**Background**

A maker of small sensor capsules closes each one by hand: a lid is laid into a metal case and resistance-welded at two points. The work is slow and weld quality varies. It wants an enclosed rotary assembly cell with a four-axis placer, a weld head and an unloader, standing free on the workshop floor. Five cells a year are planned for its plants. The builder is a small special-machine shop. No piece may need a mould, die or pattern of its own, and two fitters assemble each cell.

**Goals**

- Take cases and lids loose in bulk, join them, and deliver a finished part every 8 s.
- Handle the given parts: a case 20 x 14 x 6 mm with 1.5 mm walls, and a lid 19 x 13 x 0.3 mm that drops into a ledge with 0.1 mm of play a side.
- Carry 0.1 kg at the placer, and 0.3 kg for each fixture with its part.
- Press each weld point with a force that can be set from 20 to 45 N.
- Check the parts by camera and print a report for each batch.
- Let an operator reach in at the front quickly, many times an hour. The rotary motion must have stopped before a hand gets there (ISO 13855).
- Let one person open either side without tools for setting. The cell must not run while a side is open.

**Constraints**

- Floor space 1,400 x 1,400 mm, and a doorway 2.0 m high.
- At most 550 kg; two people roll it into place, where it must then stand firm and level.
- Supply: 200 V single phase, 3 kVA, and air at 5 bar.
- The main switch sits at a height that IEC 60204-1 allows.
- Dry indoor workshop.

## Design

**What the brief settles**

The lid sets the accuracy: 0.1 mm a side for everything between feeder and fixture. The hand at the front sets the stopping time. Eight seconds a part means that loading, welding and unloading must run at the same time. Five cells a year rule out tooling, so nearly every made piece is sawn, laser-cut, folded, milled or turned, and the rest is bought.

**Decisions**

1. **Eight stations, tools at the rear.** The dial steps 45 degrees, with nests on a 190 mm radius. Loading, welding, part sensing and unloading take the four rear stations. The four front ones carry no tool, and that is where hands arrive.

2. **An open front behind a light curtain.** An interlocked door across the 1,120 mm opening would have to be swung at every visit. The curtain has 14 mm resolution and stands on the deck, so no hand passes under it. Clear panes and the screen close the front above its 510 mm. The dial stands at most 51 ms after a beam is broken: 7 for the curtain, 16 for drive and brake to respond, 28 to slow down. At 2,000 mm/s of hand speed that needs 102 mm. The 460 mm dial's rim lies 110 mm behind the beams. A 500 mm dial on the same centre would leave 90 mm and fail.

3. **A roller-gear cam turns the dial.** Dial, nests and reflected drive come to about 0.38 kg m². Reaching 200 degrees/s in 0.1 s takes 0.38 x 3.49 / 0.1 = 13 N m.
   - A planetary gearmotor directly on the dial gives 2.9 N m, where dial and nests alone need about 8. With 3 arcminutes of backlash it would also let the nest wander 0.17 mm.
   - A torque motor could do the work, but needs a brake of some 30 N m on the dial's own axis.
   - The 8:1 cam turns the same gearmotor into about 20 N m and its 0.6 N m brake into 0.6 x 10 x 8 = 48 N m. That stops the dial in 0.38 x 3.49 / 48 = 28 ms.

   The covers of the camshaft's bearings are 0.5 mm eccentric. Turning them in their slots sets the mesh. A crossed roller bearing, 55 x 120 x 15, carries the dial.

4. **A placer on ball screws.** From the nest, the case pick-up lies 277 mm away along X and the lid pick-up 25 mm; both lie 105 mm away along Y. An air-driven pick-and-place would need several hard stops, each shimmed to hundredths. Servo axes are taught instead.
   - X and Y travel 300 and 200 mm. They share every made piece except the base. A 0.32 N m motor on a 10 mm lead gives about 170 N. Moving some 10 kg at 5 m/s² takes 50 N.
   - Z travels 75 mm on a 5 mm lead, also with 170 N. Its screw can be driven backwards by weight, so the motor has a brake.
   - A stepper turns the nozzle through a 3:1 belt. The 10 mm cup has an 8.4 mm mouth. At 0.6 bar of vacuum it holds 55 mm² x 0.06 = 3.3 N, against 1 N of payload.

5. **Parts are located twice.** Each feeder ends 0.5 mm short of a pick nest that stands still. Pick nest and dial nest each hold their part to 0.025 mm either way. That leaves 0.05 mm a side for placer and dial.

6. **Both electrodes come from above.** Opposed electrodes would send the current through nest, dial and bearing. Here it goes down one 1.5 mm tip, through lid and case and up the other, 18.5 mm away on the opposite end wall. With both tips fixed to one slide, the higher would lose its force. So each ram has its own rail and a 3.1 N/mm spring: a step of 0.1 mm changes the force by 0.3 N. A nut sets each spring for 12 to 53 N; the ram's weight adds about 2.5 N. The 20 mm cylinder pushes 314 mm² x 0.5 = 157 N, more than both springs at their hardest (106 N). A switch on each ram allows the current only after the work has lifted it by 2 mm.

7. **An air-driven unloader.** It has one pick point and one drop point, so a 90 degree rotary table, a 30 mm lift and a parallel gripper suffice. Pilot check valves hold both the lift and the weld head up when the air is dumped.

8. **A welded base under a thick deck.** The frame is 40 x 40 x 4 mm steel tube, whose wall takes the M4 threads for the skins. The deck is 19 mm aluminium on twelve shimmed pads, as welding leaves the frame uneven. A 12.7 mm deck would have 0.30 of the stiffness and less thread for the stations' M8 screws. At the 550 kg limit each castor carries 138 kg on an even floor. Where one wheel lifts, two opposite ones can carry 550 / 2 = 275 kg each, which would overload a 200 kg castor with a nylon wheel. These have steel wheels and are rated at 300 kg each. M16 feet then lift the cell off them.

9. **Side panels that lift out.** A 5 mm acrylic panel weighs 1.07 x 0.82 x 0.005 x 1,190 = 5.2 kg. It stands in three lipped shoes, so its four magnetic catches only hold it upright. A coded switch at each end stops the cell when the panel leaves.

**Bought parts**

Cam set, bearings, rails, ball screws, motors, air drives, feeders, camera, weld supply, curtain, printer and control gear.

**Cables and hoses**

Lines rise through thirteen membrane grommets near their stations. The placer's moving loops hang from a boom over the middle of its travel. Weld leads are 22 mm² and rise in a wide curve to each ram. Each servo drive has its own two-channel stop lead, and the curtain also acts on the dial drive directly.

**Making**

- Frame: sawn tube and laser-cut plates, welded and painted.
- Skins, doors, drawer, shelves: laser-cut sheet, folded where needed; the floor and shelves are galvanised.
- Guard: sawn slotted profile, laser-cut acrylic.
- Deck: laser-cut from plate, then drilled, tapped and reamed.
- Dial: routed from plate, its top holes made in one set-up.
- Housing, stages, head bracket: milled 6061-T6.
- Camshaft, spindle: turned, bearing seats ground.
- Dial nests: O1 tool steel, milled, hardened and ground.
- Shims: laser-cut stainless, picked at assembly.

**Assembly and service**

1. Weld and paint the frame; fit castors and feet.
2. Fit floor, electrical plate, weld supply, shelves, computer, drawer and printer.
3. Shim the pads and screw down the deck.
4. Build the indexer on the bench, set its mesh, then fit it with dial and nests.
5. Set the feeders, weld station and unloader to their nests; ream and dowel the last two.
6. Shim the columns level; add the X, Y and Z stages.
7. Fit guard, curtain and screen.
8. Wire, pipe, hang the doors and close the skins; measure the stopping time and teach positions.

The electrical plate faces a locked rear door. The indexer's sight glass, filler and drain face the front.

**Check against the brief**

The model below still lacks the valves that stop the unloader's arm and the wipers that turn the parts right way up; it can't be released for building until it has them.

| Target | Verdict |
|---|---|
| Parts loose in bulk | Not shown: two bowl feeders take them, but the wipers that turn each part right way up aren't in the model yet; they have to be designed and tried with real parts |
| A part every 8 s | To be tested. At full speed, eight Z strokes of up to 72 mm take 2.3 s and the traverses 1.5 s; acceleration and vacuum come on top |
| Lid play 0.1 mm a side | To be tested; the nests use 0.05 |
| 0.1 kg at the placer; 0.3 kg a fixture | Met: 3.3 N of grip against 0.1 x (9.8 + 5 / 0.5) = 2.0 N, at 5 m/s² and a friction of 0.5; loaded nests take 13 of the dial drive's 20 N m |
| 20 to 45 N a weld point | Met: about 15 to 55 N |
| Camera check, printed report | Provided; the check itself is to be tested |
| Stop before a hand arrives | To be tested for the dial: 102 mm needed, 110 available. Missed for the unloader's arm, which nothing brakes |
| Sides open without tools, cell stops | Met for opening: one person lifts out 5.2 kg by two pulls. Missed for the stop until the unloader's arm has its valves, as it can swing on for up to 0.5 s |
| 1,400 x 1,400 mm, 2.0 m | Met: 1,220 wide over the feet, 1,264 deep, 1,803 high |
| 550 kg | Met on paper: budget 410 kg; a sum of the pieces comes nearer 460 |
| 200 V, 3 kVA, 5 bar | To be tested: the 2 kVA weld pulse falls while the dial stands |
| Rolled by two people, then firm and level | To be tested; on a rough floor two castors can carry 275 kg each, of the 300 they are rated for |
| Main switch height | Met, by a little: 610 mm on its feet and 604 on its castors, against at least 600 |
| No mould, die or pattern; two fitters | Met for tooling, by the processes under Making. Open for the fitters: the deck alone weighs about 1.2 x 1.15 x 0.019 x 2,700 = 71 kg, so its lifting gear has to be chosen |
| Dry indoor workshop | Met: the frame is painted, the floor and shelves are galvanised |

The weakest point is the 8 mm of safety distance. It rests on response times that the bought curtain, drive and brake must keep. If the measured stop exceeds 110 / 2,000 = 55 ms, the dial must turn slower: from 150 degrees/s it slows down in 21 ms instead of 28. The unloader's arm comes to about 245 mm behind the beams. A hand gets there in 245 / 2,000 = 0.12 s, but a full swing takes 0.5 s and dumping the air doesn't brake it. Valves on both ports of the rotary table must lock its air in at every trip, and the arm's stop must then be measured too, as locked-in air still gives; that air has to be let out before service. Still to be worked out are the valves' closing time and how long the arm then swings on against the air. Together with the 7 ms of the curtain and the 10 of the safety relay they must stay within the 0.12 s, or the table needs a brake as well. Every reach through the curtain also dumps the air, and the cell restarts only after a reset. How long the air takes to build up again must be worked out for many reaches an hour, and the soft start set to suit. The nozzle has no home switch and turns from where it picked the part.

design.py (build123d, millimetres) builds the pieces and their assembly, and ends with product, the parts list, where each made piece names the folder of its shop programs. Its other words: bodies: what moves as one, the first standing still; joins: how the copies of a body hold; joints: a tree, each at 0 in the pose drawn; stops: copies that meet at the end of a range; loops: pins that close a linkage; couples: gears, screws, belts and cables; followers: pushed along until they touch; springs: their two ends; cables: drawn only; order: each copy with the way it comes from, and how far; show: about six seconds of the product at work; along: threaded on before the wire is fixed; yearly: how many are made in a year; spec: the ratings, loads, sizes and flows of such a product; drives: what moves each axis; tools: tool points with their payload; tolerances: datums, sizes and fits that matter, by piece. Part 1 of 7:

FILE: design.py
"""Enclosed rotary assembly cell: cam-driven dial, four-axis placer, weld head and unloader under a smoked guard."""

import math

from build123d import *


def pair(v):
    return (-v, v)


def grid(xs, ys):
    return [(x, y) for x in xs for y in ys]


def ring(d, count, start=0, centre=(0, 0)):
    """Spots on a bolt circle."""
    turns = [math.radians(start + 360 * k / count) for k in range(count)]
    return [(centre[0] + d / 2 * math.cos(a), centre[1] + d / 2 * math.sin(a)) for a in turns]


def row(centre, pitch, count):
    return [centre + pitch * (k - (count - 1) / 2) for k in range(count)]


# ---------------------------------------------------------------- standard sizes
PITCH = {2.5: 0.45, 3: 0.5, 4: 0.7, 5: 0.8, 6: 1, 8: 1.25, 16: 2}  # ISO metric coarse
CLEARANCE = {2.5: 2.9, 3: 3.4, 4: 4.5, 5: 5.5, 6: 6.6, 8: 9}  # ISO 273 medium
COUNTERBORE = {3: (6.2, 3.4), 4: (7.8, 4.4), 5: (9.5, 5.5), 6: (11, 6.5), 8: (14.5, 8.5)}  # diameter, depth
CAP_HEAD = {2.5: (4.5, 2), 3: (5.5, 2.5), 4: (7, 3), 5: (8.5, 4), 6: (10, 5), 8: (13, 6)}  # ISO 4762: head, key
BUTTON_HEAD = {4: (7.6, 2.2, 2.5), 5: (9.5, 2.75, 3), 6: (10.5, 3.3, 4), 8: (14, 4.4, 5)}  # ISO 7380: head, height, key
SUNK_HEAD = 17.9  # ISO 10642 M8
NUT = {4: (7, 3.2), 6: (10, 3.2), 16: (24, 8)}  # across flats, height
CLINCH = {3: (4.2, 6.3, 1.5), 4: (5.4, 7.9, 2)}  # self-clinching nuts: hole, body, height
PANEL_HOLE = 22.3  # IEC 60947-5-1 panel devices
PANEL_NOTCH = (3.2, 24.1)  # IEC 60947-5-1 key notch: its width, and the hole's height over it
LATCH_FLATS = 20  # a quarter-turn latch's barrel, in a double-D cut-out
DOWEL_PRESS, DOWEL_SLIP = -0.02, 0.02  # reamed holes, from the pin's size
DOWEL_OUT = 9  # the shorter end of a 6 x 20 dowel
BEARING_PRESS, SMALL_BEARING_PRESS = 0.02, 0.01  # interference of a pressed ring: roller and small ball bearings
PILOT_PLAY = 0.04  # comes off a spigot
LEAD_IN = 0.5
SKIN, SHEET, THICK_SHEET, BRACKET_SHEET, THIN_SHEET = 1.52, 1.9, 2.28, 4.76, 1.21  # stock gauges
BRACKET_BEND = 7.5
SHIM_T = 0.46  # the usual gauge of a shim; each is picked at assembly

# ---------------------------------------------------------------- base
WIDTH, DEPTH, OVERALL, PANE_T = 1200, 1150, 1800, 5
HEIGHT = OVERALL - PANE_T  # under the roof
TUBE, TUBE_WALL, TUBE_R = 40, 4, 5
LEG_X, LEG_Y = (WIDTH - TUBE) / 2, (DEPTH - TUBE) / 2
LEG_Z, FRAME_TOP = 73, 900
LEG_MIDDLE = (LEG_Z + FRAME_TOP) / 2
LOW_RAIL_Z, TOP_RAIL_Z = 106, FRAME_TOP - TUBE / 2
FLOOR_Z = LOW_RAIL_Z + TUBE / 2
SHELF_Z = (560, 736)  # tops of the shelf rails
RAIL_X, RAIL_Y = WIDTH - 2 * TUBE, DEPTH - 2 * TUBE  # lengths between the legs
UPRIGHT_X, UPRIGHT_L = 360, FRAME_TOP - TUBE - FLOOR_Z
PAD_AT, PAD_L, PAD_W, PAD_T = 185, 55, 38, 6.35
PAD_SPOTS = grid(pair(PAD_AT), (-LEG_Y, -PAD_AT, PAD_AT, LEG_Y)) + grid(pair(LEG_X), pair(PAD_AT))
FOOT_PLATE_T, FOOT_D, FOOT_THREAD, FOOT_H = 15.88, 60, 16, 110
CASTOR_AT, CASTOR_PLATE, CASTOR_PLATE_T = (555, 478), (84, 80), 9.53
CASTOR_H, CASTOR_WHEEL, CASTOR_TRAIL, CASTOR_TOP_T = 70, 52, 22, 3
CASTOR_SPOTS = grid(pair(23), pair(23))
SKIN_Z, SKIN_TAB_Z, SKIN_TAB = LOW_RAIL_Z - TUBE / 2, 58, 135
SKIN_ROW, SKIN_LEG_Z = (-450, 0, 450), (190, 765)
SKIN_SPOTS = grid(SKIN_ROW, (LOW_RAIL_Z, TOP_RAIL_Z))
SIDE_SKIN_SPOTS = SKIN_SPOTS + grid(pair(LEG_Y), SKIN_LEG_Z)
DECK_T = 19.05
DECK_CORNER_R = 0.5  # takes the edge off the corners beside the posts
PAD_TOP = FRAME_TOP + PAD_T
DECK_UNDER = PAD_TOP + SHIM_T  # a shim on each pad takes up the frame's weld distortion
DECK_Z = DECK_UNDER + DECK_T

# door and drawer
DOOR_X, DOOR_GAP, DOOR_DEEP = RAIL_X / 2 - 3.5, 3, 20
DOOR_Z = (FLOOR_Z + DOOR_GAP, FRAME_TOP - TUBE - DOOR_GAP)
DOOR_PIVOT, DOOR_SWING = (-547, -DEPTH / 2 + 10), 105
PIVOT_L, PIVOT_PLATE_T = 12, 6.35  # shoulder screws ISO 7379 6 x 12
DOOR_STOP = (500, -DEPTH / 2 + DOOR_DEEP + 4)
STAY_ON_DOOR, STAY_ON_FRAME, STAY_BLOCK = (-397, -540), (-250, -543), (30, 18, 9.53)  # its slot ends before the door meets the leg
STAY_W, STAY_T, STAY_PIN, STAY_SLOT, STAY_LUG_Z = 20, 3.04, (6, 5, 6), 6.4, DOOR_Z[0] + SKIN  # the pin: diameter, shoulder, thread
DOOR_EARTH_AT = (322, 709)
DOOR_LOOP = (-500, -515, 560)  # where the earth wire leaves the floor, and the height at which it is tied to the door
PRINTER_BAY, PRINTER_SILL = (-485, -130), 738
DRAWER_BAY, DRAWER_SILL = (-60, 420), 800
DRIVE_WINDOW, DRIVE_WINDOW_Z = (200, 85), 632
LATCH_AT, LATCH_L, TONGUE_REACH = (450, 790), TUBE, 85
DRAWER_X = sum(DRAWER_BAY) / 2
DRAWER_W, DRAWER_D, DRAWER_H, DRAWER_Z, DRAWER_TRAVEL = 450, 320, 40, 803, 220
DRAWER_FRONT, DRAWER_BUSH = (476, 53), 16
HANDLE_PITCH, HANDLE_D, HANDLE_OUT, HANDLE_Z = 100, 8, 28, 22
SLIDE_L, SLIDE_H, SLIDE_T, SLIDE_Y, SLIDE_Z = 300, 35, 12.7, -552, 22
SLIDE_HOLES = (50, 250)  # back from the slide's front end
SLIDE_FOOT, SLIDE_FOOT_HOLE = 26, 16

# rear door, between the uprights
REAR_DOOR_X, REAR_WINDOW_X, REAR_SWING = UPRIGHT_X - TUBE / 2 - DOOR_GAP, UPRIGHT_X - TUBE / 2 + TUBE_R, 181.9
REAR_SKIN_Z = row(490, 155, 5)  # the strip on each side of the door is screwed to its leg and its upright
REAR_SKIN_SPOTS = SKIN_SPOTS + grid(pair(UPRIGHT_X) + pair(LEG_X), REAR_SKIN_Z)
REAR_LATCH_AT, REAR_STOP, REAR_EARTH_AT = (280, 600), (300, DEPTH / 2 - DOOR_DEEP - 4), (-290, 640)
HINGE_X, HINGE_Z, HINGE_H, HINGE_LEAF, HINGE_KNUCKLE = -REAR_DOOR_X - DOOR_GAP / 2, (250, 710), 60, (30, 2.5), 12
HINGE_SPOTS = grid((20,), pair(20))
REAR_LOOP = [(-295, 520, 380), (3 - REAR_DOOR_X, DEPTH / 2 - DOOR_DEEP - 8, 660)]  # where the earth wire is tied to the frame and to the door's flange

# inside the base
FLOOR_SIZE = (1190, 1060)
FLOOR_SPOTS = grid((-PAD_AT, PAD_AT), pair(440)) + grid(pair(LEG_X), pair(300))
SHELF_SIZE, SHELF_Y, SHELF_LIP = (1190, 400), -330, 40
SHELF_ROW = (SHELF_Y - 160, SHELF_Y + 160)
PANEL_SIZE, PANEL_Z, PANEL_LIP = (770, 660), 470, 15
PANEL_ARM_L = 190  # room for the gear between the plate and the rear door
PANEL_Y = DEPTH / 2 - TUBE - PANEL_ARM_L - PAD_T
PANEL_ROW = pair(290)
# on the rear skin, seen from behind
FAN_AT, FAN_SPOTS = [(-475, 720), (475, 260)], grid(pair(52.5), pair(52.5))
ISOLATOR_AT, GLAND_AT, SKIN_EARTH_AT = (-475, 610), (-475, 480), (-425, 440)  # the isolator at a height that IEC 60204-1 allows
AIR_UNIT_AT, AIR_UNIT, AIR_UNIT_SPOTS, AIR_INLET_AT, SKIN_BUSH_AT = (-500, 300), (130, 60, 60), grid((0,), pair(37)), (-405, 185), (-420, 385)
EXHAUST_AT, SILENCER = (-450, 160), (20, 40)
GLAND, AIR_INLET, FITTING_PLAY = (20, 24, 10, 12), (16, 19, 16, 8), 0.3  # thread, flats, length of thread, bore
WELD_SUPPLY_AT, WELD_SUPPLY, WELD_SUPPLY_SPOTS = (380, 80), (200, 340, 280), grid(pair(110), pair(140))
TRANSFORMER_AT, TRANSFORMER_SPOTS = (-380, 80), grid(pair(55), pair(60))
COMPUTER_AT, COMPUTER, COMPUTER_SPOTS = (0, -375), (330, 340, 125), grid(pair(175), pair(110))
PRINTER_AT, PRINTER = (-312, -455), (338, 230, 116)
PRINTER_LIP, PRINTER_LID, PRINTER_BUTTON = (40, 56), ((-10, 108), (74, 106)), (-139, 71)
FOOT_TAB = 3  # thickness of the fixing ears of bought equipment

# on the electrical plate, seen through the rear door: x to the right, y up from its middle
DIN_Y, DIN_L, DIN_H, DIN_HOLES = 215, 680, 7.5, row(0, 320, 3)
DIN_GEAR = {"Breaker": [-318], "Circuit protector": [-280, -242], "Contactor": [-199, -152], "Safety relay": [-70], "Controller": [90],
            "Terminal block": row(234, 13, 6), "Earth block": row(300, 13, 4)}
DRIVE_X, DRIVE_Y, DRIVE_EARS = row(-210, 60, 4), 10, [(0, -82), (0, 82)]
GEAR = {  # place, width x height x depth
    "Stepper driver": ((-40, DRIVE_Y), (34, 110, 75)),
    "Power supply": ((70, DRIVE_Y), (115, 215, 30)),
    "Feeder controller": ((240, DRIVE_Y), (110, 130, 90)),
    "Valve manifold": ((-60, -215), (150, 70, 20)),
}
GEAR_EAR = 7
BOARD_AT, BOARD, BOARD_T, BOARD_LIFT = (200, -215), (110, 70), 1.6, 10
BOARD_SPOTS = grid(pair(50), pair(30))
BOARD_OUTLETS, BOARD_INLET, BOARD_SIGNALS, BOARD_PLUG_H = grid(row(0, 16, 5), (-26,)), (-30, 26), (18, 26), 10
EARTH_AT, FRAME_EARTH_Z, DECK_EARTH_AT, EARTH_LUG_T, EARTH_LUG_END = (325, 125), 846, (60, 330), 0.8, (0, 18.3, 2.5)

# ---------------------------------------------------------------- guard
PROFILE, SLOT, SLOT_LIP, SLOT_DEEP, SLOT_ROOM, PROFILE_CORE, PROFILE_R = 40, 8.2, 4.5, 12.2, 20.4, 6.8, 2
POST_L = HEIGHT - PAD_TOP
GUARD_RAIL_Z = HEIGHT - PROFILE / 2
KEY_HOLE, SPARE_KEY_HOLE_Z = 7, 1635
PANE_GAP, PANE_LAP = 2, 10
PANE_H = HEIGHT - PROFILE - DECK_Z
PULL, PULL_CUT, PULL_Y, PULL_Z = (70, 146), (54, 128), 372, 1342
PULL_MOUTH, PULL_DEEP = (32, 96), 24  # the pocket is wider than its mouth, so that fingers hook in
PANE_LIFT, SHOE, SHOE_LIP, SHOE_ANGLE = 6, (30, 40), 6, 45  # a side panel stands in three shoes, and lifts over their lips
PANE_STOP, PANE_STOP_L, PANE_STOP_ROW = (25, 20, 2), RAIL_Y - 10, row(0, 400, 3)  # an angle behind its top and bottom edge
CATCH_Z, STRIKE_T, PANEL_SWITCH_Z = (1015, 1670), 1.5, PULL_Z
TAB_T = 5  # fixing tabs of what is screwed to a slot nut
ROOF_EDGE = 6
ROOF_SPOTS = grid(pair(300), pair(LEG_Y)) + grid(pair(LEG_X), pair(280))
CURTAIN_L, CURTAIN = 510, (28, 22)
CURTAIN_Z = DECK_Z + CURTAIN_L / 2  # it stands on the deck, so that no hand passes under its field
FRONT_PANE_Z, FRONT_PANE_NOTCH, FRONT_PANE_FLANGE = DECK_Z + CURTAIN_L + 0.5, (20, 22), 68  # clear panes close the front above the curtain
BEAM_BRACKET = (40, 28)
CURTAIN_NUT = (BEAM_BRACKET[0] / 2 - CURTAIN_L / 2, BEAM_BRACKET[1] / 2 + 1)  # in each of its sides, for a bracket on the deck behind it
CURTAIN_FEET = grid(pair(RAIL_X / 2 - CURTAIN_NUT[1]), ((CURTAIN[0] + BEAM_BRACKET[0]) / 2 - LEG_Y,))
LAMP_X, LAMP_L = -100, 420
SCREEN_X, SCREEN_Z, SCREEN_BOX, SCREEN_R = 283, 1590, (436, 300, 90), 8
SCREEN_PLATE_T, SCREEN_HANGERS, HANGER = 9.53, pair(170), (50, 36, HEIGHT - PROFILE - SCREEN_Z - SCREEN_BOX[1] / 2)
SCREEN_SIDE_HOLES, SCREEN_BACK_HOLES, SCREEN_CABLE_HOLE = (45, 75), row(0, 190, 3), (190, 58)
TOUCH_AT, TOUCH_BEZEL, TOUCH_GLASS, TOUCH_CUT = (-21, -6), (324, 228), (230, 174), (296, 200)
TOUCH_SPOTS = grid(pair(155), pair(107))
BUTTON_X, BUTTON_Y = 172, row(-6, 47, 5)

# ---------------------------------------------------------------- dial and indexer; heights from the deck
DIAL_AT, DIAL_D, DIAL_T = (0, -215), 460, 12.7
STATIONS, NEST_R, FIRST_NEST = 8, 190, 22.5
STEP = 360 / STATIONS
HOUSING_X, HOUSING_Y, HOUSING_H = 125, (-104, 95), 90
CAM_OFFSET, CAM_Z, CAM_D, CAM_L = 62, 42, 68, 44
CAM_ROOM, CAM_ROOM_Y, CAM_ROOM_R = (64, 72), -24, 11
COVER_BORE_L, SHAFT_WAY = 45, 40  # the cam's lock nuts pass through the way
TURRET_ROOM, TURRET_ROOM_Z = 92, 28
HOUSING_SPOTS, HOUSING_GRIP = grid(pair(105), (-10, 75)), 25
HOUSING_DOWELS = grid(pair(105), (32,))
FRONT_PLATE, FRONT_PLATE_T = (246, 89), 8
FRONT_SPOTS = grid(pair(44), row(CAM_Z, 34, 3)) + grid(pair(110), row(CAM_Z, 68, 2))
CORD, CORD_OUT, CORD_GROOVE = 2, 2.5, (2.7, 1.5)  # an O-ring round the cam's room, squeezed a quarter when the plate seats on the housing
SIGHT_GLASS_Z, SIGHT_GLASS_THREAD = 45, 16
OIL_PLUGS, OIL_PLUG_THREAD = grid((0,), (12, 70)), 10  # drain and filler, flush
OIL_PITCH = {SIGHT_GLASS_THREAD: 1.5, OIL_PLUG_THREAD: 1}
RING_BORE, RING_OD, RING_W, RING_SPLIT, RING_Z = 55, 120, 15, 85, 85  # crossed roller bearing 55 x 120 x 15
RING_INNER, RING_OUTER = ring(65, 8, 22.5), ring(105, 8, -90)
RING_SCREWS = RING_OUTER[1:]  # in blind holes; the ring's hole over the cam stays empty, and the roof under it closed
TURRET_FLATS, TURRET_H, TURRET_FLANGE, TURRET_FLANGE_T = 61, 22, 78, 12
ROLLER_D, ROLLER_W, ROLLER_TIP, ROLLER_PLAY, ROLLER_END_ROOM = 16, 11, 44, 0.05, 0.6
ROLLER_STUD, ROLLER_SET_SCREWS = (8, 14), ring(46, STATIONS)  # a ground stud, pressed into a reamed seat
TURRET_SPIGOT, TURRET_DOWELS = 8, ring(38, 2)
HUB_D, HUB_T, HUB_SPIGOT = 96, 12, 50
HUB_SPOTS, HUB_DOWEL = ring(80, 4, 45), ring(80, 1, 90)
DIAL_Z = RING_Z + RING_W + HUB_T
DIAL_TOP = DIAL_Z + DIAL_T
HOME_AT, HOME_SENSOR_Z, HOME_SPACER = (HOUSING_X + 3, 30), HOUSING_H - 5, 9  # a screw's head passes 1 over the sensor
NEST, NEST_BASE, NEST_BOSS, NEST_H, NEST_ROOT = (62, 46), 8, (34, 20), 17, 0.762
WORK, WORK_WALL, WORK_FLOOR = (20, 14, 6), 1.5, 1  # a round-edged case
LID = (19, 13, 0.3)  # let into a ledge in the case's wall with 0.1 of play a side, and just proud of its rim
WORK_SEAT, WORK_PLAY, WORK_LEAD_IN = 3, 0.05, 0.8  # nest and pick nest each hold their part to 0.025 either way
NEST_SCREWS, NEST_PINS, NEST_PIN = grid(pair(24), (0,)), grid((0,), pair(15)), (4, 35)
SEAT_Z = DIAL_TOP + NEST_H - WORK_SEAT
WORK_Z = SEAT_Z + WORK[2]
SHAFT_D, SHAFT_THREAD_END, SHAFT_BODY, SHAFT_END, SHAFT_HALF = 20, 32, 18.5, 12, 150
CONE_BORE, CUP_OD, CUP_W, CUP_AT = 15, 35, 11.75, 84  # tapered roller bearing 30202
CONE_SEAT = (CUP_AT, CUP_AT + CUP_W + 1)
KEY = (6, 28, 3.5)  # DIN 6885: width, length, depth in the shaft
COVER_SPIGOT, COVER_D, COVER_T, COVER_SPOTS = 52, 78, 8, ring(68, 4, 45)
COVER_SEAT = HOUSING_X + SHIM_T  # the shims preload the camshaft's bearings
ECCENTRIC, COVER_TURN = 0.5, 15  # turning the covers in their slots moves the cam 0.13 either way, which preloads its rib between two rollers
COVER_CENTRE = (0, -ECCENTRIC)
COVER_GROOVE = (49, 2.7, 14)  # root, width, distance from the flange
SEAL_OD, SEAL_W = 22, 7  # shaft seal 12 x 22 x 7
LANTERN_D, LANTERN_BORE, LANTERN_L, LANTERN_SPOTS = 58, 35, 54, ring(48, 4)
LANTERN_FEET, LANTERN_GRIP, LANTERN_PILOT = ring(46, 4, 45), 10, 2
COUPLING_D, COUPLING_L, COUPLING_HUB, GEARMOTOR_SHAFT = 30, 35, 11, 10  # jaw coupling, size 14
COUPLING_AT, COUPLING_TURN = SHAFT_HALF - COUPLING_HUB, -30  # with the dial at a station, its clamp screws point at the lantern's slots
CLAMP_SPOTS, CLAMP_SEAT = grid((11,), (5, COUPLING_L - 5)), 3.5
LANTERN_SLOT, LANTERN_SLOT_Z = (20, 8), [round(COUPLING_AT - COVER_SEAT - COVER_T + z, 1) for _, z in CLAMP_SPOTS]
END_KEY, END_KEY_AT, GEARMOTOR_KEY = (4, 12, 2.5), 7.5 - SHAFT_HALF, (3, 14, 1.8)  # DIN 6885
SWITCH_CAM, SENSOR_T, SENSOR_NOSE = (32, 12), 6, 12
ANVIL_D, ANVIL_GAP = 36, 0.2  # set by its shim: the dial clears it, and meets it only under an overload
ANVIL_H = DIAL_Z - ANVIL_GAP - SHIM_T

X_TRAVEL, Y_TRAVEL, Z_TRAVEL = 300, 200, 75
X_POSE, Y_POSE = 295, 90  # from the motor end of the travel
BEAM_X, BEAM_Y = -91, 240
COLUMN, COLUMN_WALL, COLUMN_L, COLUMN_PORTS = 100, 5, 300, grid(pair(39), pair(39))
COLUMN_PLATE, COLUMN_PLATE_T, COLUMN_SPOTS, COLUMN_SHIM = (144, 100), 15, grid(pair(62), pair(38)), 20
COLUMN_AT = (130, 360)  # along the X stage
COLUMN_DOWELS, BEAM_DOWELS = grid((0,), pair(44)), grid(pair(62), (0,))
COLUMN_EAR, COLUMN_FOOT_DOWELS = 95, grid(pair(62), (85,))  # reamed with the deck last, behind the X base
BEAM_Z = SHIM_T + COLUMN_L + 2 * COLUMN_PLATE_T  # a shim at each foot screw takes up the deck's unevenness
STAGE_W, STAGE_H, STAGE_FLOOR, CHANNEL, STAGE_RAIL_Y, STAGE_SHOULDER = 100, 32, 10, 48, 40, 2.5
STAGE_START, STAGE_EXTRA = 110, 165  # the table's first place, and the base's length less the travel
TABLE, TABLE_T, TABLE_SPOTS, TABLE_DOWELS = (70, 116), 12, grid(pair(17), pair(35)), grid((0,), pair(35))
Y_SEAT = 115  # where the Y stage sits on the X table
END_BLOCK_L, NUT_BLOCK, NUT_BLOCK_SPOTS = 14, (24, 46, 17), grid((0,), pair(18))
STAGE_SENSOR_Z, STAGE_SENSOR_OUT = 22.5, 21  # a carriage's steel trips its sensor 1.4 before the end
BUFFER_L, Z_BUFFER_L = 18.5, 8.5
GUIDE_15 = dict(w=15, h=10, pitch=40, top=16, gap=4, block=(58.8, 32), holes=grid(pair(12.5), pair(12.5)))  # miniature rail 15, long carriage
GUIDE_12 = dict(w=12, h=8, pitch=25, top=13, gap=3, block=(45.4, 27), holes=grid(pair(10), pair(10)))  # miniature rail 12, long carriage
RAIL_SINK = 4.5
TABLE_Z = STAGE_H + GUIDE_15["top"]
STAGE_TOP = TABLE_Z + TABLE_T
# ball screws with their fixed bearing, motor block and nut
SCREW_12 = dict(d=12, journal=10, end=8, bearing=(26, 16), block=(66, CHANNEL, 42), axis=21, feet=grid((18, 48), pair(18)),
                nut=(24, 44), flange=(40, 30, 10), holes=ring(32, 4, 45), hole=4, lock=(16, 8, 1))
SCREW_8 = dict(d=8, journal=6, end=5, bearing=(17, 12), block=(58, 44, 46), axis=25, feet=grid((18, 42), pair(16)),
               nut=(16, 20), flange=(29, 20, 4), holes=grid(pair(10), pair(5.75)), hole=3, lock=(12, 6, 0.75))
STAGE_AXIS = STAGE_FLOOR + SCREW_12["axis"]
RETAINER, RETAINER_T, RETAINER_SPOTS = 36, 3.04, grid(pair(13), pair(13))
BEARING_NIP = 0.4  # the pair stands proud of its block, so that the retainer presses its outer rings together
SERVO, SERVO_PILOT, SERVO_SHAFT, SERVO_FLANGE, SERVO_SPOTS = 40, 30, (8, 25), 5, ring(46, 2, 45)  # 40 mm servo flange
SERVO_L, BRAKE_SERVO_L = 92, 112
HEAD_AHEAD, HEAD_BRACKET_Y, HEAD_BRACKET_H, HEAD_BRACKET_FOOT = 90, (47, 59), 50, 10
HEAD_SPOTS, HEAD_DOWELS = grid(pair(23), (18, 40)), grid(pair(23), (29,))
Z_PLATE_W, Z_PLATE_T, Z_PLATE_END = 64, 12, 250
Z_RAIL_AT, Z_RAIL_L, Z_SENSOR_AT = 143, 150, (107, -27)
Z_STOP, Z_PAD_L, Z_STOP_SPOTS = (20, 16, 12), 10, grid(pair(5), (0,))  # the slide passes over the lower stop, with its screw heads on either side
Z_PAD_AT = Z_RAIL_AT + Z_RAIL_L / 2
Z_STOP_AT = Z_PAD_AT + Z_PAD_L + Z_STOP[0] / 2
Z_SENSOR_LIFT = 4
Z_SLIDE_AT, Z_SLIDE, Z_SLIDE_T, Z_EAR, Z_CARRIAGE_AT, Z_SCREW_END = 74, (124, 38, 24), 7, 20, 46, 174
Z_SLIDE_SPOTS = grid((109, 119), pair(13))
Z_NUT_PLAY = 0.5  # the nut finds the screw's line before its flange is tightened
NOZZLE_BORE, NOZZLE_FLATS, NOZZLE_HEX, NOZZLE_THREAD, NOZZLE_POST = 2.2, 8, 10, 7.5, 4
NOZZLE_OUT, NOZZLE_L = 50, 60  # from the Z screw, and from the spindle housing down to the tip
SPINDLE_H, SPINDLE_D, SPINDLE_BEARING, SPINDLE_OUT, SPINDLE_BORE, SPINDLE_COLLAR, SPINDLE_TAP = 20, 8, (16, 5), 30, 4.2, 8, 9  # bearing 688
SPINDLE_SEAT, SPINDLE_SHANK = SPINDLE_D + 0.005, SPINDLE_D - 0.01  # k5 in the upper bearing; the lower one and the pulley slide on
UPPER_BEARING_Z = SPINDLE_H - SPINDLE_BEARING[1]
BELT_CENTRES, BELT_Z, BELT_W, BELT_PITCH, PULLEY_TEETH = 36.6, -12.5, 6, 2, (48, 16)  # GT2
STEPPER, STEPPER_L, STEPPER_SEAT, STEPPER_SPOTS = 28, 62, 4, grid(pair(11.5), pair(11.5))  # NEMA 11
CUP_H, CUP_NECK = 12, 3.5  # bellows cup 10, which gives on the part
Z_RESERVE = 4  # the stroke that is left when the cup's free lip is level with the floor of a nest
Z_TOP = SEAT_Z - Z_RESERVE + Z_TRAVEL + NOZZLE_L + Z_SLIDE[0] + Z_SLIDE_AT  # the Z motor's flange above the deck
Z_RISE = Z_TOP - BEAM_Z - 2 * STAGE_TOP  # and above the Y table
MAST, MAST_AT, MAST_L = 25, (-346, 495), 830  # the cable loops hang from its boom, over the middle of the travel
BOOM_L, BOOM_Z, BOOM_CLIPS = 255, MAST_L - MAST / 2, (40, 240)
HEAD_LOOP_OUT, Z_LOOP_OUT = 80, 45  # the head's loop runs on beyond the boom's clip, and the Z slide's loop arches out beyond its plugs
CABLE_POST, Y_POST_AT, HEAD_EARTH_AT = 60, (45, 38), (25, 10)
CLIP_ANGLE, CLIP_ANGLE_HOLE = (15, 20, 40, 4), 28  # reach, width, height, thickness
CLIP_WALL, CLIP_TAB, CLIP_REACH = 2.3, 1.8, 8
CLIPS = {  # size as sold, the bundle that squeezes its lining, and each cable's size and place in that bundle
    "Cable clip": (8, 9.1, [(5, (1.4, -1.5)), (4, (-1.7, 1.8)), (3, (-2.6, -1.6)), (3, (1.7, 2.5))]),
    "Head clip": (11, 11.9, [(5, (-3, 1.6)), (4, (0.9, 3.8)), (3, (0.5, -0.3)), (4, (3.8, 1)), (4, (-2.6, -2.9)), (4, (1.3, -3.7))]),
    "Mast clip": (14, 14.5, [(5, (3.3, -3.4)), (4, (0.6, 1.5)), (3, (5.7, -0.3)), (3, (-1, -1.6)), (5, (-4.5, 1.5)),
                             (4, (-0.9, -5.1)), (3, (1.8, 5.4)), (4, (-1.6, 5)), (4, (4.3, 2.9)), (4, (-4.3, -3))]),
}
FEEDER_AT, FEEDER_TURN, FEEDER_SPOTS = [(-467, 76), (-215, 76)], -45, ring(216, 3, 10)
BOWL_D, BOWL_WALL, BOWL_FLOOR, BOWL_PITCH, BOWL_TURNS, TRACK_W, TRACK_L, FEEDER_D = 200, 2, 88, 22, 2, 15, 75, 160
TRACK_R, TRACK_PLAY, TRACK_GAP = (BOWL_D - TRACK_W) / 2 - BOWL_WALL, 0.4, 0.5  # the shaking track ends clear of its pick nest
PICK_POST, PICK_POST_Y, PICK_FLOOR, PICK_DEEP, PICK_MOUTH = 25, 19, 6, 2.5, (0.6, 5)  # the mouth widens by so much a side, over that length
PICK_SCREWS, PICK_POST_H = grid(pair(6.5), (PICK_POST_Y,)), SEAT_Z - PICK_FLOOR - SHIM_T
PICK_SENSOR, PICK_SENSOR_NUT = (5, 0.5, 25, 0.3), (8, 2.5)  # thread, pitch, length, depth under the floor

# ---------------------------------------------------------------- weld station: y is radial, from the nest
WELD_ANGLE, WELD_TRAVEL, WELD_SQUEEZE = FIRST_NEST + STEP, 50, 3  # the spring takes up the last of the stroke
STATION_FOOT, STATION_FOOT_T, STATION_SPOTS = 100, 15, grid(pair(40), pair(40))
STATION_EAR = 80  # each foot reaches out so far on one side, where a drill comes straight down on its dowel holes
WELD_DOWELS, RISER_DOWELS = grid((10 - STATION_EAR,), pair(40)), grid(pair(40), (STATION_EAR - 10,))  # reamed with the deck once the station is set to its nest
WELD_COLUMN, WELD_COLUMN_Y, WELD_TOP = (60, 40), 140, 370
WELD_COLUMN_SPOTS = grid(pair(18), pair(10))
WELD_FACE, WELD_BLOCK_W, WELD_BLOCK_Z = 36, 60, 200
WELD_BLOCK_SPOTS = grid(pair(11), (235, 345))
WELD_RAIL_Z, WELD_RAIL_L, WELD_CARRIAGE_Z = 260, 120, 277
CYLINDER_PLATE_T, CYLINDER_PLATE_Y, CYLINDER_PLATE_SPOTS = 12, (-22, 118), grid(pair(11), (58, 102))
CYLINDER, CYLINDER_L, CYLINDER_SPOTS, ROD_OUT = 35.5, 87, grid(pair(11), pair(11)), 6  # ISO 21287, 20 x 50
WELD_PORTS = (10, CYLINDER_L - 8)
RAM_X, RAM_W, RAM_T, RAM_Z, RAM_LUG = 15, 26, 7, 235, 10  # each electrode has a ram, a rail and a spring of its own
PLUNGER, PLUNGER_L, YOKE, ROD_SPACER = 6, 70, (44, 14, 10), 15
SPRING = dict(wire=1.4, outer=12, coils=9, free=37, fitted=30)
SPRING_ROOM, FORCE_NUT = 45, (16, 5)  # a knurled nut sets each spring between 36 and 23 long, for 12 to 53 N at the tip; as drawn 31 N
YOKE_Z = WELD_TOP + CYLINDER_PLATE_T - ROD_OUT - ROD_SPACER - YOKE[2]
RAM_TOP = YOKE_Z - SPRING_ROOM
FIRING_SWITCH, FIRING_GRIP = (12, (-7, 15), 10), 4
FIRING_AXIS, FIRING_SHIFT, FIRING_LIFT = 9, 1.5, 2  # the sensing axis above the screw, the slot's reach either way, and the ram's lift that makes the switch
FIRING_Z = RAM_TOP - RAM_LUG - PLUNGER - FIRING_LIFT - FIRING_AXIS  # at that lift the edge of the plunger's head stands before the sensing axis
INSULATOR, INSULATOR_Z, INSULATOR_SPOTS = (28, 10), (220, 263), grid(pair(7), (255,))
HOLDER, HOLDER_Y, HOLDER_H, HOLDER_LUG = (4, 32), (-10, 6), 24, -2
HOLDER_OFFSET, HOLDER_SHIFT = 4, 1.5  # its screws stand so far outside the ram's middle, in slots that move the tip so far either way
HOLDER_SPOTS = grid((RAM_X + HOLDER_OFFSET,), pair(7))
ELECTRODE_D, ELECTRODE_SHANK, ELECTRODE_BODY, ELECTRODE_L = 6, 22, 8, 30  # its shoulder bears on the holder
ELECTRODE_TIP, ELECTRODE_X = WORK_WALL, (WORK[0] - WORK_WALL) / 2  # each tip presses the lid on to an end wall: the current goes down one joint and up the other
ELECTRODE_Z = WORK_Z + WELD_TRAVEL - WELD_SQUEEZE
HOLDER_Z = ELECTRODE_Z + ELECTRODE_L + HOLDER_H / 2
WELD_LUG_T, WELD_LUG_END, BEND_RELIEF = 1.8, (0, 24, 5.8), (8, 45)  # the sleeve's grip on the lug, and its length
WELD_LEAD_D, WELD_LEAD_AT = 10, (72, 260)  # where each lead comes through the deck, a wide quarter circle from its lug
CHECK_VALVE_L, PILOT_PORT = 24, (0, 14, 10)
HEAD_COVER_Y, HEAD_COVER_Z, HEAD_COVER_HOLES = (-30, 160), (330, 478), (35, 85)
CAMERA_TILT, CAMERA_REACH, CAMERA_Y = 28, 240, 25  # it looks past the electrode holder
CAMERA_AT = (CAMERA_REACH * math.sin(math.radians(CAMERA_TILT)), WORK_Z + CAMERA_REACH * math.cos(math.radians(CAMERA_TILT)))
CAMERA_SPOTS = ring(24, 2, 90 - CAMERA_TILT, CAMERA_AT)
CAMERA_BRACKET_Z, CAMERA_BRACKET_HOLES = (280, 328), (65, 95)

# ---------------------------------------------------------------- unloader and part sensor
UNLOAD_ANGLE, ARM_REACH, SWING, LIFT_TRAVEL, JAW_TRAVEL = FIRST_NEST + 3 * STEP, 150, 90, 30, 3
NEST_SPOTS = ring(2 * NEST_R, STATIONS, FIRST_NEST, DIAL_AT)
UNLOADER_AT = (NEST_SPOTS[3][0] - ARM_REACH, NEST_SPOTS[3][1])
ROTARY, ROTARY_TABLE, ROTARY_SPOTS, ROTARY_TABLE_SPOTS = (70, 50, 34), (44, 12), grid(pair(28), (0,)), ring(30, 4, 45)
ABSORBER, ABSORBER_NUT, ROTARY_PORTS = (8, 40, 14), (12, 4), grid(pair(14), (ROTARY[2] / 2,))  # thread, length, depth in the actuator
ADAPTER, LIFT_BODY, LIFT_PLATE, LIFT_SPOTS, LIFT_PLATE_SPOTS = (44, 68, 10), (30, 64, 63), (3, 8), grid((0,), pair(27)), grid(pair(8), pair(10))
LIFT_PORTS = (12, LIFT_BODY[2] - 18)
LIFT_LEANS, LIFT_LEAN_Z = [(20, 50), (0, 50), (-7, 60)], (15, 45)  # the lift's two hoses and its lead lean so far from their grommet, between these heights
ARM_T, GRIPPER, GRIPPER_SPOTS, JAW, FINGER = 8, (20, 32, 36), grid((0,), pair(10)), (8, 6, 14), (8, 3.04, 29)
JAW_OPEN, JAW_HOLES, PINION_R = WORK[0] / 2 + 2, (4.5, 10.5), 2
GRIPPER_TURN = UNLOAD_ANGLE - 180
ARM_Z = DIAL_TOP + NEST_H + 0.5 + FINGER[2] + 1 + GRIPPER[2] + LIFT_TRAVEL
RISER_H = round(ARM_Z - LIFT_TRAVEL - sum(LIFT_PLATE) - LIFT_BODY[2] - ADAPTER[2] - ROTARY_TABLE[1] - ROTARY[2], 1)
RISER_FOOT_T = 12
CHUTE, CHUTE_SLOPE, CHUTE_Z, CHUTE_HOLES = (160, 60, 22), 30, 105, pair(15)
CHUTE_AT = (UNLOADER_AT[0] - 47, UNLOADER_AT[1] - ARM_REACH)
STAND_W, STAND_FOOT, STAND_SPOTS = 50, 40, grid(pair(15), (28,))
BIN, BIN_X = (130, 110, 60), -495
PART_SENSOR_R, PART_SENSOR_AT = 275, (6, WORK_Z - 1.5)  # its beam passes beside the nest's pin
PART_SENSOR_SPOTS = grid(pair(14), (0,))

# ---------------------------------------------------------------- cable entries in the deck
GROMMET_D, GROMMET_MEMBRANE = 44, 2
GROMMETS = {  # place, and the cables for which its membrane is pierced
    "placer": ((-100, 400), (5, 4, 3, 3)),
    "mast": ((-300, 490), (5, 4, 3, 3, 5, 4, 3, 4, 4, 4)),
    "weld head": ((330, 60), (4, 4, 3, 4, 3, 3)),
    "unloader": ((-430, -120), (4, 4, 4, 4, 4, 4, 3, 3, 3)),
    "feeders": ((-340, 10), (5, 5, 3, 3)),
    "dial motor": ((-400, -277), (5, 5)),
    "dial sensors": ((280, -230), (3, 3, 3)),
    "front right": ((500, -500), (5, 5, 5, 3, 4, 3)),
    "front left": ((-500, -500), (4, 3)),
    "rear left": ((-520, 500), (3, 3, 3)),
    "rear right": ((520, 500), (3,)),
}
GROMMET_SLOTS = sorted(grid(row(0, 7, 4), row(0, 7, 4)), key=lambda s: math.hypot(*s))

# ================================================================ features
WAYS = {"+X": (1, 0, 0), "-X": (-1, 0, 0), "+Y": (0, 1, 0), "-Y": (0, -1, 0), "+Z": (0, 0, 1), "-Z": (0, 0, -1)}
DOWN = (Align.CENTER, Align.CENTER, Align.MAX)
UP = (Align.CENTER, Align.CENTER, Align.MIN)
CUT = Mode.SUBTRACT
CENTRE = [(0, 0)]


def on(face, level, spots=CENTRE):
    """Places on a face that looks the given way; a spot lists the two other coordinates in x, y, z order."""
    k = "XYZ".index(face[1])
    across = {"+X": "+Y", "-X": "-Y", "+Y": "-X"}.get(face, "+X")
    return [Location(Plane((*spot[:k], level, *spot[k:]), WAYS[across], WAYS[face])) for spot in spots]


def moved(spots, by):
    return [(x + by[0], y + by[1]) for x, y in spots]


def turned_by(spots, angle):
    c, s = math.cos(math.radians(angle)), math.sin(math.radians(angle))
    return [(x * c - y * s, x * s + y * c) for x, y in spots]


def span(size, centre=0):
    return (centre - size / 2, centre + size / 2)


def block(x, y, z, r=0, along="Z", mode=Mode.ADD):
    """A block between limits, with its edges along one axis rounded."""
    limits = [x, y, z]
    low, high = limits.pop("XYZ".index(along))
    with BuildSketch(Plane(on("+" + along, low, [[sum(v) / 2 for v in limits]])[0])) as outline:
        Rectangle(*[v[1] - v[0] for v in limits])
        if r:
            fillet(outline.vertices(), r)
    extrude(outline.sketch, amount=high - low, dir=WAYS["+" + along], mode=mode)


def prism(corners, limits, along="Z", r=0, mode=Mode.ADD):
    """An outline drawn out along one axis; corners list the two other coordinates in x, y, z order."""
    plane = {"X": Plane.YZ.offset(limits[0]), "Y": Plane.XZ.offset(-limits[0]), "Z": Plane.XY.offset(limits[0])}[along]
    with BuildSketch(plane) as outline:
        Polygon(*corners, align=None)
        if r:
            fillet(outline.vertices(), r)
    extrude(outline.sketch, amount=limits[1] - limits[0], dir=WAYS["+" + along], mode=mode)


def boss(places, d, height):
    with Locations(*places):
        Cylinder(d / 2, height, align=UP)


def hexagon(flats, z, mode=Mode.ADD):
    prism(ring(flats / math.cos(math.radians(30)), 6), z, mode=mode)


def lathe(*corners, centre=(0, 0), mode=Mode.ADD):
    """A half section of (diameter, z) corners, revolved about an upright axis."""
    with BuildSketch(Plane((*centre, 0), WAYS["+X"], WAYS["-Y"])) as section:
        Polygon(*[(d / 2, z) for d, z in corners], align=None)
    revolve(section.sketch, Axis((*centre, 0), WAYS["+Z"]), mode=mode)


def sleeve(bore, d, z):
    lathe((bore, z[0]), (d, z[0]), (d, z[1]), (bore, z[1]))


def drill(places, d, depth):
    with Locations(*places):
        Cylinder(d / 2, depth, align=DOWN, mode=CUT)


def bore(places, d, depth):
    """A fitting hole with a lead-in."""
    drill(places, d, depth)
    with Locations(*places):
        Cone(d / 2, d / 2 + LEAD_IN, LEAD_IN, align=DOWN, mode=CUT)


def blind_dowel_hole(places, d, depth, past=2):
    """Reamed for a press fit, with its drill a little deeper."""
    bore(places, d + DOWEL_PRESS, depth)
    drill(places, d - 0.2, depth + past)


def clear(places, m, depth):
    drill(places, CLEARANCE[m], depth)


def counterbore(places, m, depth):
    clear(places, m, depth)
    drill(places, *COUNTERBORE[m])


def tap(places, m, depth):
    """A blind thread, with its tap drill three pitches deeper."""
    drill(places, m, depth)
    drill(places, round(m - PITCH[m] + 0.01, 1), depth + 3 * PITCH[m])


def tap_through(places, m, depth):
    drill(places, m, depth)


def clinch_hole(places, m, depth):
    drill(places, CLINCH[m][0], depth)


def latch_cutout(spot, turn=0):
    with BuildSketch() as double_d, Locations(spot):
        Circle(PANEL_HOLE / 2)
        Rectangle(LATCH_FLATS + FITTING_PLAY, 2 * PANEL_HOLE, turn, mode=Mode.INTERSECT)
    extrude(double_d.sketch, amount=SKIN, dir=WAYS["+Z"], mode=CUT)


def flange(side, edge, limits, height, t, r=None):
    """Folds a flange up from a sheet that lies on z = 0; its outside stands at edge."""
    r = r or t
    out = WAYS[side]
    along = "Y" if side[1] == "X" else "X"
    origin = (edge, limits[0], 0) if along == "Y" else (limits[0], edge, 0)
    with BuildSketch(Plane(origin, out, (out[1], -out[0], 0))) as section:
        with BuildLine():
            CenterArc((-r - t, r + t), r + t, -90, 90)
            Polyline((0, r + t), (0, height), (-t, height), (-t, r + t))
            CenterArc((-r - t, r + t), r, -90, 90)
            Line((-r - t, 0), (-r - t, t))
        make_face()
    extrude(section.sketch, amount=limits[1] - limits[0], dir=WAYS["+" + along])


def tray(x, y, t, heights, r=None):
    """A sheet with outside limits x and y, and flanges of the given heights on the named sides."""
    bend = (r or t) + t
    flat_x = (x[0] + bend * ("-X" in heights), x[1] - bend * ("+X" in heights))
    flat_y = (y[0] + bend * ("-Y" in heights), y[1] - bend * ("+Y" in heights))
    block(flat_x, flat_y, (0, t))
    for side, height in heights.items():
        edges, limits = (x, flat_y) if side[1] == "X" else (y, flat_x)
        ease = [t / 2 * (name in heights) for name in (("-Y", "+Y") if side[1] == "X" else ("-X", "+X"))]
        flange(side, edges[side[0] == "+"], (limits[0] + ease[0], limits[1] - ease[1]), height, t, r)


def square_tube(length):
    """Frame tube along x, about its middle."""
    block(span(length), span(TUBE), span(TUBE), TUBE_R, "X")
    block(span(length), span(TUBE - 2 * TUBE_WALL), span(TUBE - 2 * TUBE_WALL), TUBE_R - TUBE_WALL, "X", CUT)


def tap_tube(face, xs, m):
    tap_through(on(face, TUBE / 2 * sum(WAYS[face]), grid(xs, (0,))), m, TUBE_WALL)


def profile_section():
    """Outline and corner voids of the slotted profile, 40 series with an 8 mm slot."""
    h, web, bevel = PROFILE / 2, 2.2, PROFILE_R * 0.3
    root = h - SLOT_DEEP
    half = [(h - bevel, h - bevel), (h - PROFILE_R, h), (SLOT / 2 + 1, h), (SLOT / 2, h - 1), (SLOT / 2, h - SLOT_LIP), (SLOT_ROOM / 2, h - SLOT_LIP),
            (SLOT_ROOM / 2, SLOT_ROOM / 2 + web), (root - web, root)]
    side = half + [(-x, y) for x, y in half[:0:-1]]
    void = [(x, y) for x, y in ((12.6, 12.6), (17.6, 12.6), (17.6, 17.6), (12.6, 17.6))]
    return [p for a in range(0, 360, 90) for p in turned_by(side, a)], [turned_by(void, a) for a in range(0, 360, 90)]


def slotted_profile(length):
    """Guard profile along z, from z = 0."""
    outline, voids = profile_section()
    prism(outline, (0, length))
    for void in voids:
        prism(void, (0, length), mode=CUT)
    drill(on("+Z", length), PROFILE_CORE, length)


def column_section():
    """Outline and void of the square column profile, which has a screw port in each corner and a rib inside each wall."""
    h, inner, lump = COLUMN / 2, COLUMN / 2 - COLUMN_WALL, 30
    outline = [p for a in range(0, 360, 90) for p in turned_by([(h, h - 2), (h - 2, h)], a)]
    void = [p for a in range(0, 360, 90) for p in turned_by([(inner, -8), (inner - 7, -5), (inner - 7, 5), (inner, 8), (inner, lump), (lump + 3, lump), (lump, lump + 3), (lump, inner)], a)]
    return outline, void


def gear_ears(name):
    return grid((0,), pair(GEAR[name][1][1] / 2 + GEAR_EAR))


def rail_holes(guide, length, centre=0):
    return row(centre, guide["pitch"], int((length - 12) // guide["pitch"]) + 1)


def stage_rail_holes(travel):
    return rail_holes(GUIDE_15, travel + TABLE[0] + 10, STAGE_START + travel / 2)


def stage_sensors(travel):
    return grid((STAGE_START - STAGE_SENSOR_OUT, STAGE_START + travel + STAGE_SENSOR_OUT), (STAGE_SENSOR_Z,))


def end_block_feet(travel):
    return grid((STAGE_EXTRA + travel - END_BLOCK_L / 2,), pair(18))


def gear_spots():
    """The M4 screws of the drives and of the gear beside them."""
    drives = [s for x in DRIVE_X for s in moved(DRIVE_EARS, (x, DRIVE_Y))]
    return drives + [s for name, (centre, _) in GEAR.items() for s in moved(gear_ears(name), centre)]


def slide_feet():
    """Where the drawer's two brackets stand on the shelf."""
    out = DRAWER_W / 2 + SLIDE_T + SLIDE_FOOT_HOLE
    return grid(span(2 * out, DRAWER_X), [SLIDE_Y + v for v in SLIDE_HOLES])


def by_weld_head(spots):
    """Spots on the deck, from the nest under the weld head."""
    return moved(turned_by(moved(spots, (0, NEST_R)), WELD_ANGLE - 90), DIAL_AT)


def stay_line(swing):
    """From the stay's pin on the door to its pin on the frame."""
    (x, y), = moved(turned_by([(STAY_ON_DOOR[0] - DOOR_PIVOT[0], STAY_ON_DOOR[1] - DOOR_PIVOT[1])], -swing), DOOR_PIVOT)
    return Vector(STAY_ON_FRAME[0] - x, STAY_ON_FRAME[1] - y)


def hinge_spots(side):
    """The screws of the rear door's hinges, as x and z: side 1 in the door, -1 in the upright."""
    return [(HINGE_X + side * x, z + dz) for z in HINGE_Z for x, dz in HINGE_SPOTS]


FLOOR_GEAR_SPOTS = moved(WELD_SUPPLY_SPOTS, WELD_SUPPLY_AT) + moved(TRANSFORMER_SPOTS, TRANSFORMER_AT)
PLATE_NUTS = {4: gear_spots() + grid(DIN_HOLES, (DIN_Y,)) + [EARTH_AT], 3: moved(BOARD_SPOTS, BOARD_AT)}
WELD_AT = turned_by([(0, NEST_R)], WELD_ANGLE - 90)[0]
WELD_FOOT_SPOTS, WELD_FOOT_DOWELS = [by_weld_head(moved(spots, (0, WELD_COLUMN_Y))) for spots in (STATION_SPOTS, WELD_DOWELS)]
WELD_LEAD_SPOTS = grid(pair(WELD_LEAD_AT[0]), WELD_LEAD_AT[1:])
GROMMET_AT = [place for place, _ in GROMMETS.values()] + by_weld_head(WELD_LEAD_SPOTS)
PANE_STOP_SPOTS = grid(pair(LEG_X), PANE_STOP_ROW)

COLUMN_CENTRES = [(BEAM_X - x, BEAM_Y) for x in COLUMN_AT]
PLACER_DOWELS = [s for centre in COLUMN_CENTRES for s in moved(COLUMN_FOOT_DOWELS, centre)]
PICK_SPOTS = [moved(turned_by([(TRACK_R, TRACK_L)], FEEDER_TURN), centre)[0] for centre in FEEDER_AT]
PICK_POST_SPOTS = [s for centre in PICK_SPOTS for s in moved(turned_by(PICK_SCREWS, FEEDER_TURN), centre)]
CHUTE_STAND_SPOTS = moved(turned_by(STAND_SPOTS, 180), (CHUTE_AT[0], CHUTE_AT[1] - CHUTE[1] / 2))
SENSOR_STAND_SPOTS = moved(turned_by(moved(STAND_SPOTS, (0, PART_SENSOR_R)), FIRST_NEST - 90), DIAL_AT)
CHUTE_SPOTS = moved(turned_by(grid(CHUTE_HOLES, (CHUTE[2] - 9,)), CHUTE_SLOPE), (0, CHUTE_Z))


# ================================================================ welded frame
def leg_tube():
    square_tube(FRAME_TOP - LEG_Z)
    tap_tube("+Z", [z - LEG_MIDDLE for z in SKIN_LEG_Z], 4)


def make_leg():
    with BuildPart() as leg:
        leg_tube()
    return leg.part


def make_rear_leg():  # tapped on both sides, so that it stands in either corner
    with BuildPart() as leg:
        leg_tube()
        for face in ("-Y", "+Y"):
            tap_tube(face, [z - LEG_MIDDLE for z in REAR_SKIN_Z], 4)
    return leg.part


def make_side_top_rail():
    with BuildPart() as rail:
        square_tube(RAIL_Y)
        tap_tube("-Y", SKIN_ROW, 4)
        tap_tube("+Z", pair(PAD_AT), 8)
    return rail.part


def make_side_bottom_rail():
    with BuildPart() as rail:
        square_tube(RAIL_Y)
        tap_tube("-Y", SKIN_ROW, 4)
        tap_tube("+Z", [y for x, y in FLOOR_SPOTS if x == LEG_X], 4)
    return rail.part


def make_front_top_rail():
    with BuildPart() as rail:
        square_tube(RAIL_X)
        tap_tube("+Z", pair(PAD_AT), 8)
        tap_through(on("-Z", -TUBE / 2, moved([DOOR_PIVOT], (0, LEG_Y))), 5, TUBE_WALL)
    return rail.part


def make_front_bottom_rail():
    with BuildPart() as rail:
        square_tube(RAIL_X)
        tap_through(on("+Z", TUBE / 2, moved([DOOR_PIVOT, STAY_ON_FRAME], (0, LEG_Y))), 5, TUBE_WALL)
        tap_through(on("+Z", TUBE / 2, moved([DOOR_STOP], (0, LEG_Y))), 3, TUBE_WALL)
    return rail.part


def make_rear_top_rail():
    with BuildPart() as rail:
        square_tube(RAIL_X)
        tap_tube("+Y", SKIN_ROW, 4)
        tap_tube("+Z", pair(PAD_AT), 8)
    return rail.part


def make_rear_bottom_rail():
    with BuildPart() as rail:
        square_tube(RAIL_X)
        tap_tube("+Y", SKIN_ROW, 4)
        tap_through(on("+Z", TUBE / 2, moved([REAR_STOP], (0, -LEG_Y))), 3, TUBE_WALL)
    return rail.part


def make_deck_bearer():
    with BuildPart() as rail:
        square_tube(RAIL_Y)
        tap_tube("+Z", pair(PAD_AT), 8)
    return rail.part


def make_floor_bearer():
    with BuildPart() as rail:
        square_tube(RAIL_Y)
        tap_tube("+Z", [y for x, y in FLOOR_SPOTS if x == PAD_AT], 4)
    return rail.part


def make_shelf_rail():
    with BuildPart() as rail:
        square_tube(RAIL_Y)
        tap_tube("+Z", SHELF_ROW, 4)
    return rail.part


def make_upright():  # either one can take the hinges
    middle = FLOOR_Z + UPRIGHT_L / 2
    with BuildPart() as rail:
        square_tube(UPRIGHT_L)
        tap_tube("+Z", [FRAME_EARTH_Z - middle], 4)
        tap_tube("-Z", [z - middle for z in REAR_SKIN_Z], 4)
        tap_through(on("-Z", -TUBE / 2, [(z - middle, -x - UPRIGHT_X) for x, z in hinge_spots(-1)]), 4, TUBE_WALL)
    return rail.part


def make_plate_arm():
    with BuildPart() as rail:
        square_tube(PANEL_ARM_L)
    return rail.part


def make_arm_pad():
    with BuildPart() as pad:
        block(span(TUBE), span(TUBE), (0, PAD_T), TUBE_R)
        tap_through(on("+Z", PAD_T), 6, PAD_T)
    return pad.part


def make_stay_block():
    length, width, t = STAY_BLOCK
    with BuildPart() as pad:
        block(span(length), span(width), (0, t), 2)
        tap_through(on("+Z", t), 5, t)
    return pad.part


def make_deck_pad():
    with BuildPart() as pad:
        block(span(PAD_L), span(PAD_W), (0, PAD_T), 2)
        tap_through(on("+Z", PAD_T), 8, PAD_T)
    return pad.part


def make_pivot_nut():  # welded inside the rail's end
    with BuildPart() as nut:
        block(span(24), (-5, 15), (0, PIVOT_PLATE_T), 1)
        tap_through(on("+Z", PIVOT_PLATE_T), 5, PIVOT_PLATE_T)
    return nut.part


def make_corner_pad():
    with BuildPart() as pad:
        block(span(TUBE), span(TUBE), (0, PAD_T), TUBE_R)
    return pad.part


def make_foot_plate():
    with BuildPart() as plate:
        block(span(TUBE), span(TUBE), (0, FOOT_PLATE_T), TUBE_R)
        tap_through(on("+Z", FOOT_PLATE_T), FOOT_THREAD, FOOT_PLATE_T)
    return plate.part


def make_castor_plate():
    with BuildPart() as plate:
        block(span(CASTOR_PLATE[0]), span(CASTOR_PLATE[1]), (0, CASTOR_PLATE_T), 5)
        tap_through(on("+Z", CASTOR_PLATE_T, CASTOR_SPOTS), 6, CASTOR_PLATE_T)
    return plate.part


def make_levelling_shim():  # slotted, to slide in under a loosened screw
    with BuildPart() as shim:
        block(span(PAD_W), span(PAD_W), (0, SHIM_T), 2)
        block(span(CLEARANCE[8]), (-PAD_W, CLEARANCE[8] / 2), (0, SHIM_T), 4, mode=CUT)
    return shim.part


def make_column_shim():
    with BuildPart() as shim:
        block(span(COLUMN_SHIM), span(COLUMN_SHIM), (0, SHIM_T), 2)
        clear(on("+Z", SHIM_T), 6, SHIM_T)
    return shim.part


def make_deck():
    x, y = WIDTH / 2, DEPTH / 2
    with BuildPart() as deck:
        block(pair(x), pair(y), (0, DECK_T))
        for px, py in grid(pair(LEG_X), pair(LEG_Y)):  # the posts stand in the corners and are screwed to both edges
            block(span(PROFILE, px), span(PROFILE, py), (0, DECK_T), mode=CUT)
            tap(on("+X" if px > 0 else "-X", math.copysign(x - PROFILE, px), [(py, DECK_T / 2)]), 8, 18)
            tap(on("+Y" if py > 0 else "-Y", math.copysign(y - PROFILE, py), [(px, DECK_T / 2)]), 8, 18)
        upright = deck.edges().filter_by(Axis.Z)
        fillet([edge for axis in (Axis.X, Axis.Y) for end in (0, -1) for edge in upright.group_by(axis)[end]], DECK_CORNER_R)
        with Locations(*on("+Z", DECK_T, PAD_SPOTS)):
            Cone(CLEARANCE[8] / 2, SUNK_HEAD / 2, (SUNK_HEAD - CLEARANCE[8]) / 2, align=DOWN, mode=CUT)
        clear(on("+Z", DECK_T, PAD_SPOTS + moved([WELD_AT], DIAL_AT) + [MAST_AT]), 8, DECK_T)
        tap(on("-Z", 0, [DECK_EARTH_AT]), 4, 9)
        drill(on("+Z", DECK_T, GROMMET_AT), GROMMET_D, DECK_T)
        drill(on("+Z", DECK_T, moved(HOUSING_DOWELS, DIAL_AT) + WELD_FOOT_DOWELS + moved(RISER_DOWELS, UNLOADER_AT) + PLACER_DOWELS), 6 + DOWEL_SLIP, DECK_T)
        tap_through(on("+Z", DECK_T, moved(HOUSING_SPOTS, DIAL_AT) + WELD_FOOT_SPOTS + moved(STATION_SPOTS, UNLOADER_AT)), 8, DECK_T)
        tap_through(on("+Z", DECK_T, [s for at in COLUMN_CENTRES for s in moved(COLUMN_SPOTS, at)]), 6, DECK_T)
        tap_through(on("+Z", DECK_T, [s for at in FEEDER_AT for s in moved(FEEDER_SPOTS, at)] + CHUTE_STAND_SPOTS + SENSOR_STAND_SPOTS + PANE_STOP_SPOTS + CURTAIN_FEET), 5, DECK_T)
        clear(on("+Z", DECK_T, PICK_POST_SPOTS), 5, DECK_T)
    return deck.part


# ================================================================ skins, door, drawer and shelves
def make_side_skin():
    y, tab = DEPTH / 2, DEPTH / 2 - SKIN_TAB
    with BuildPart() as skin:
        prism([(-y, SKIN_TAB_Z), (-tab, SKIN_TAB_Z), (-tab, SKIN_Z), (tab, SKIN_Z), (tab, SKIN_TAB_Z), (y, SKIN_TAB_Z), (y, FRAME_TOP), (-y, FRAME_TOP)], (0, SKIN), r=2)
        clear(on("+Z", SKIN, SIDE_SKIN_SPOTS), 5, SKIN)
    return skin.part
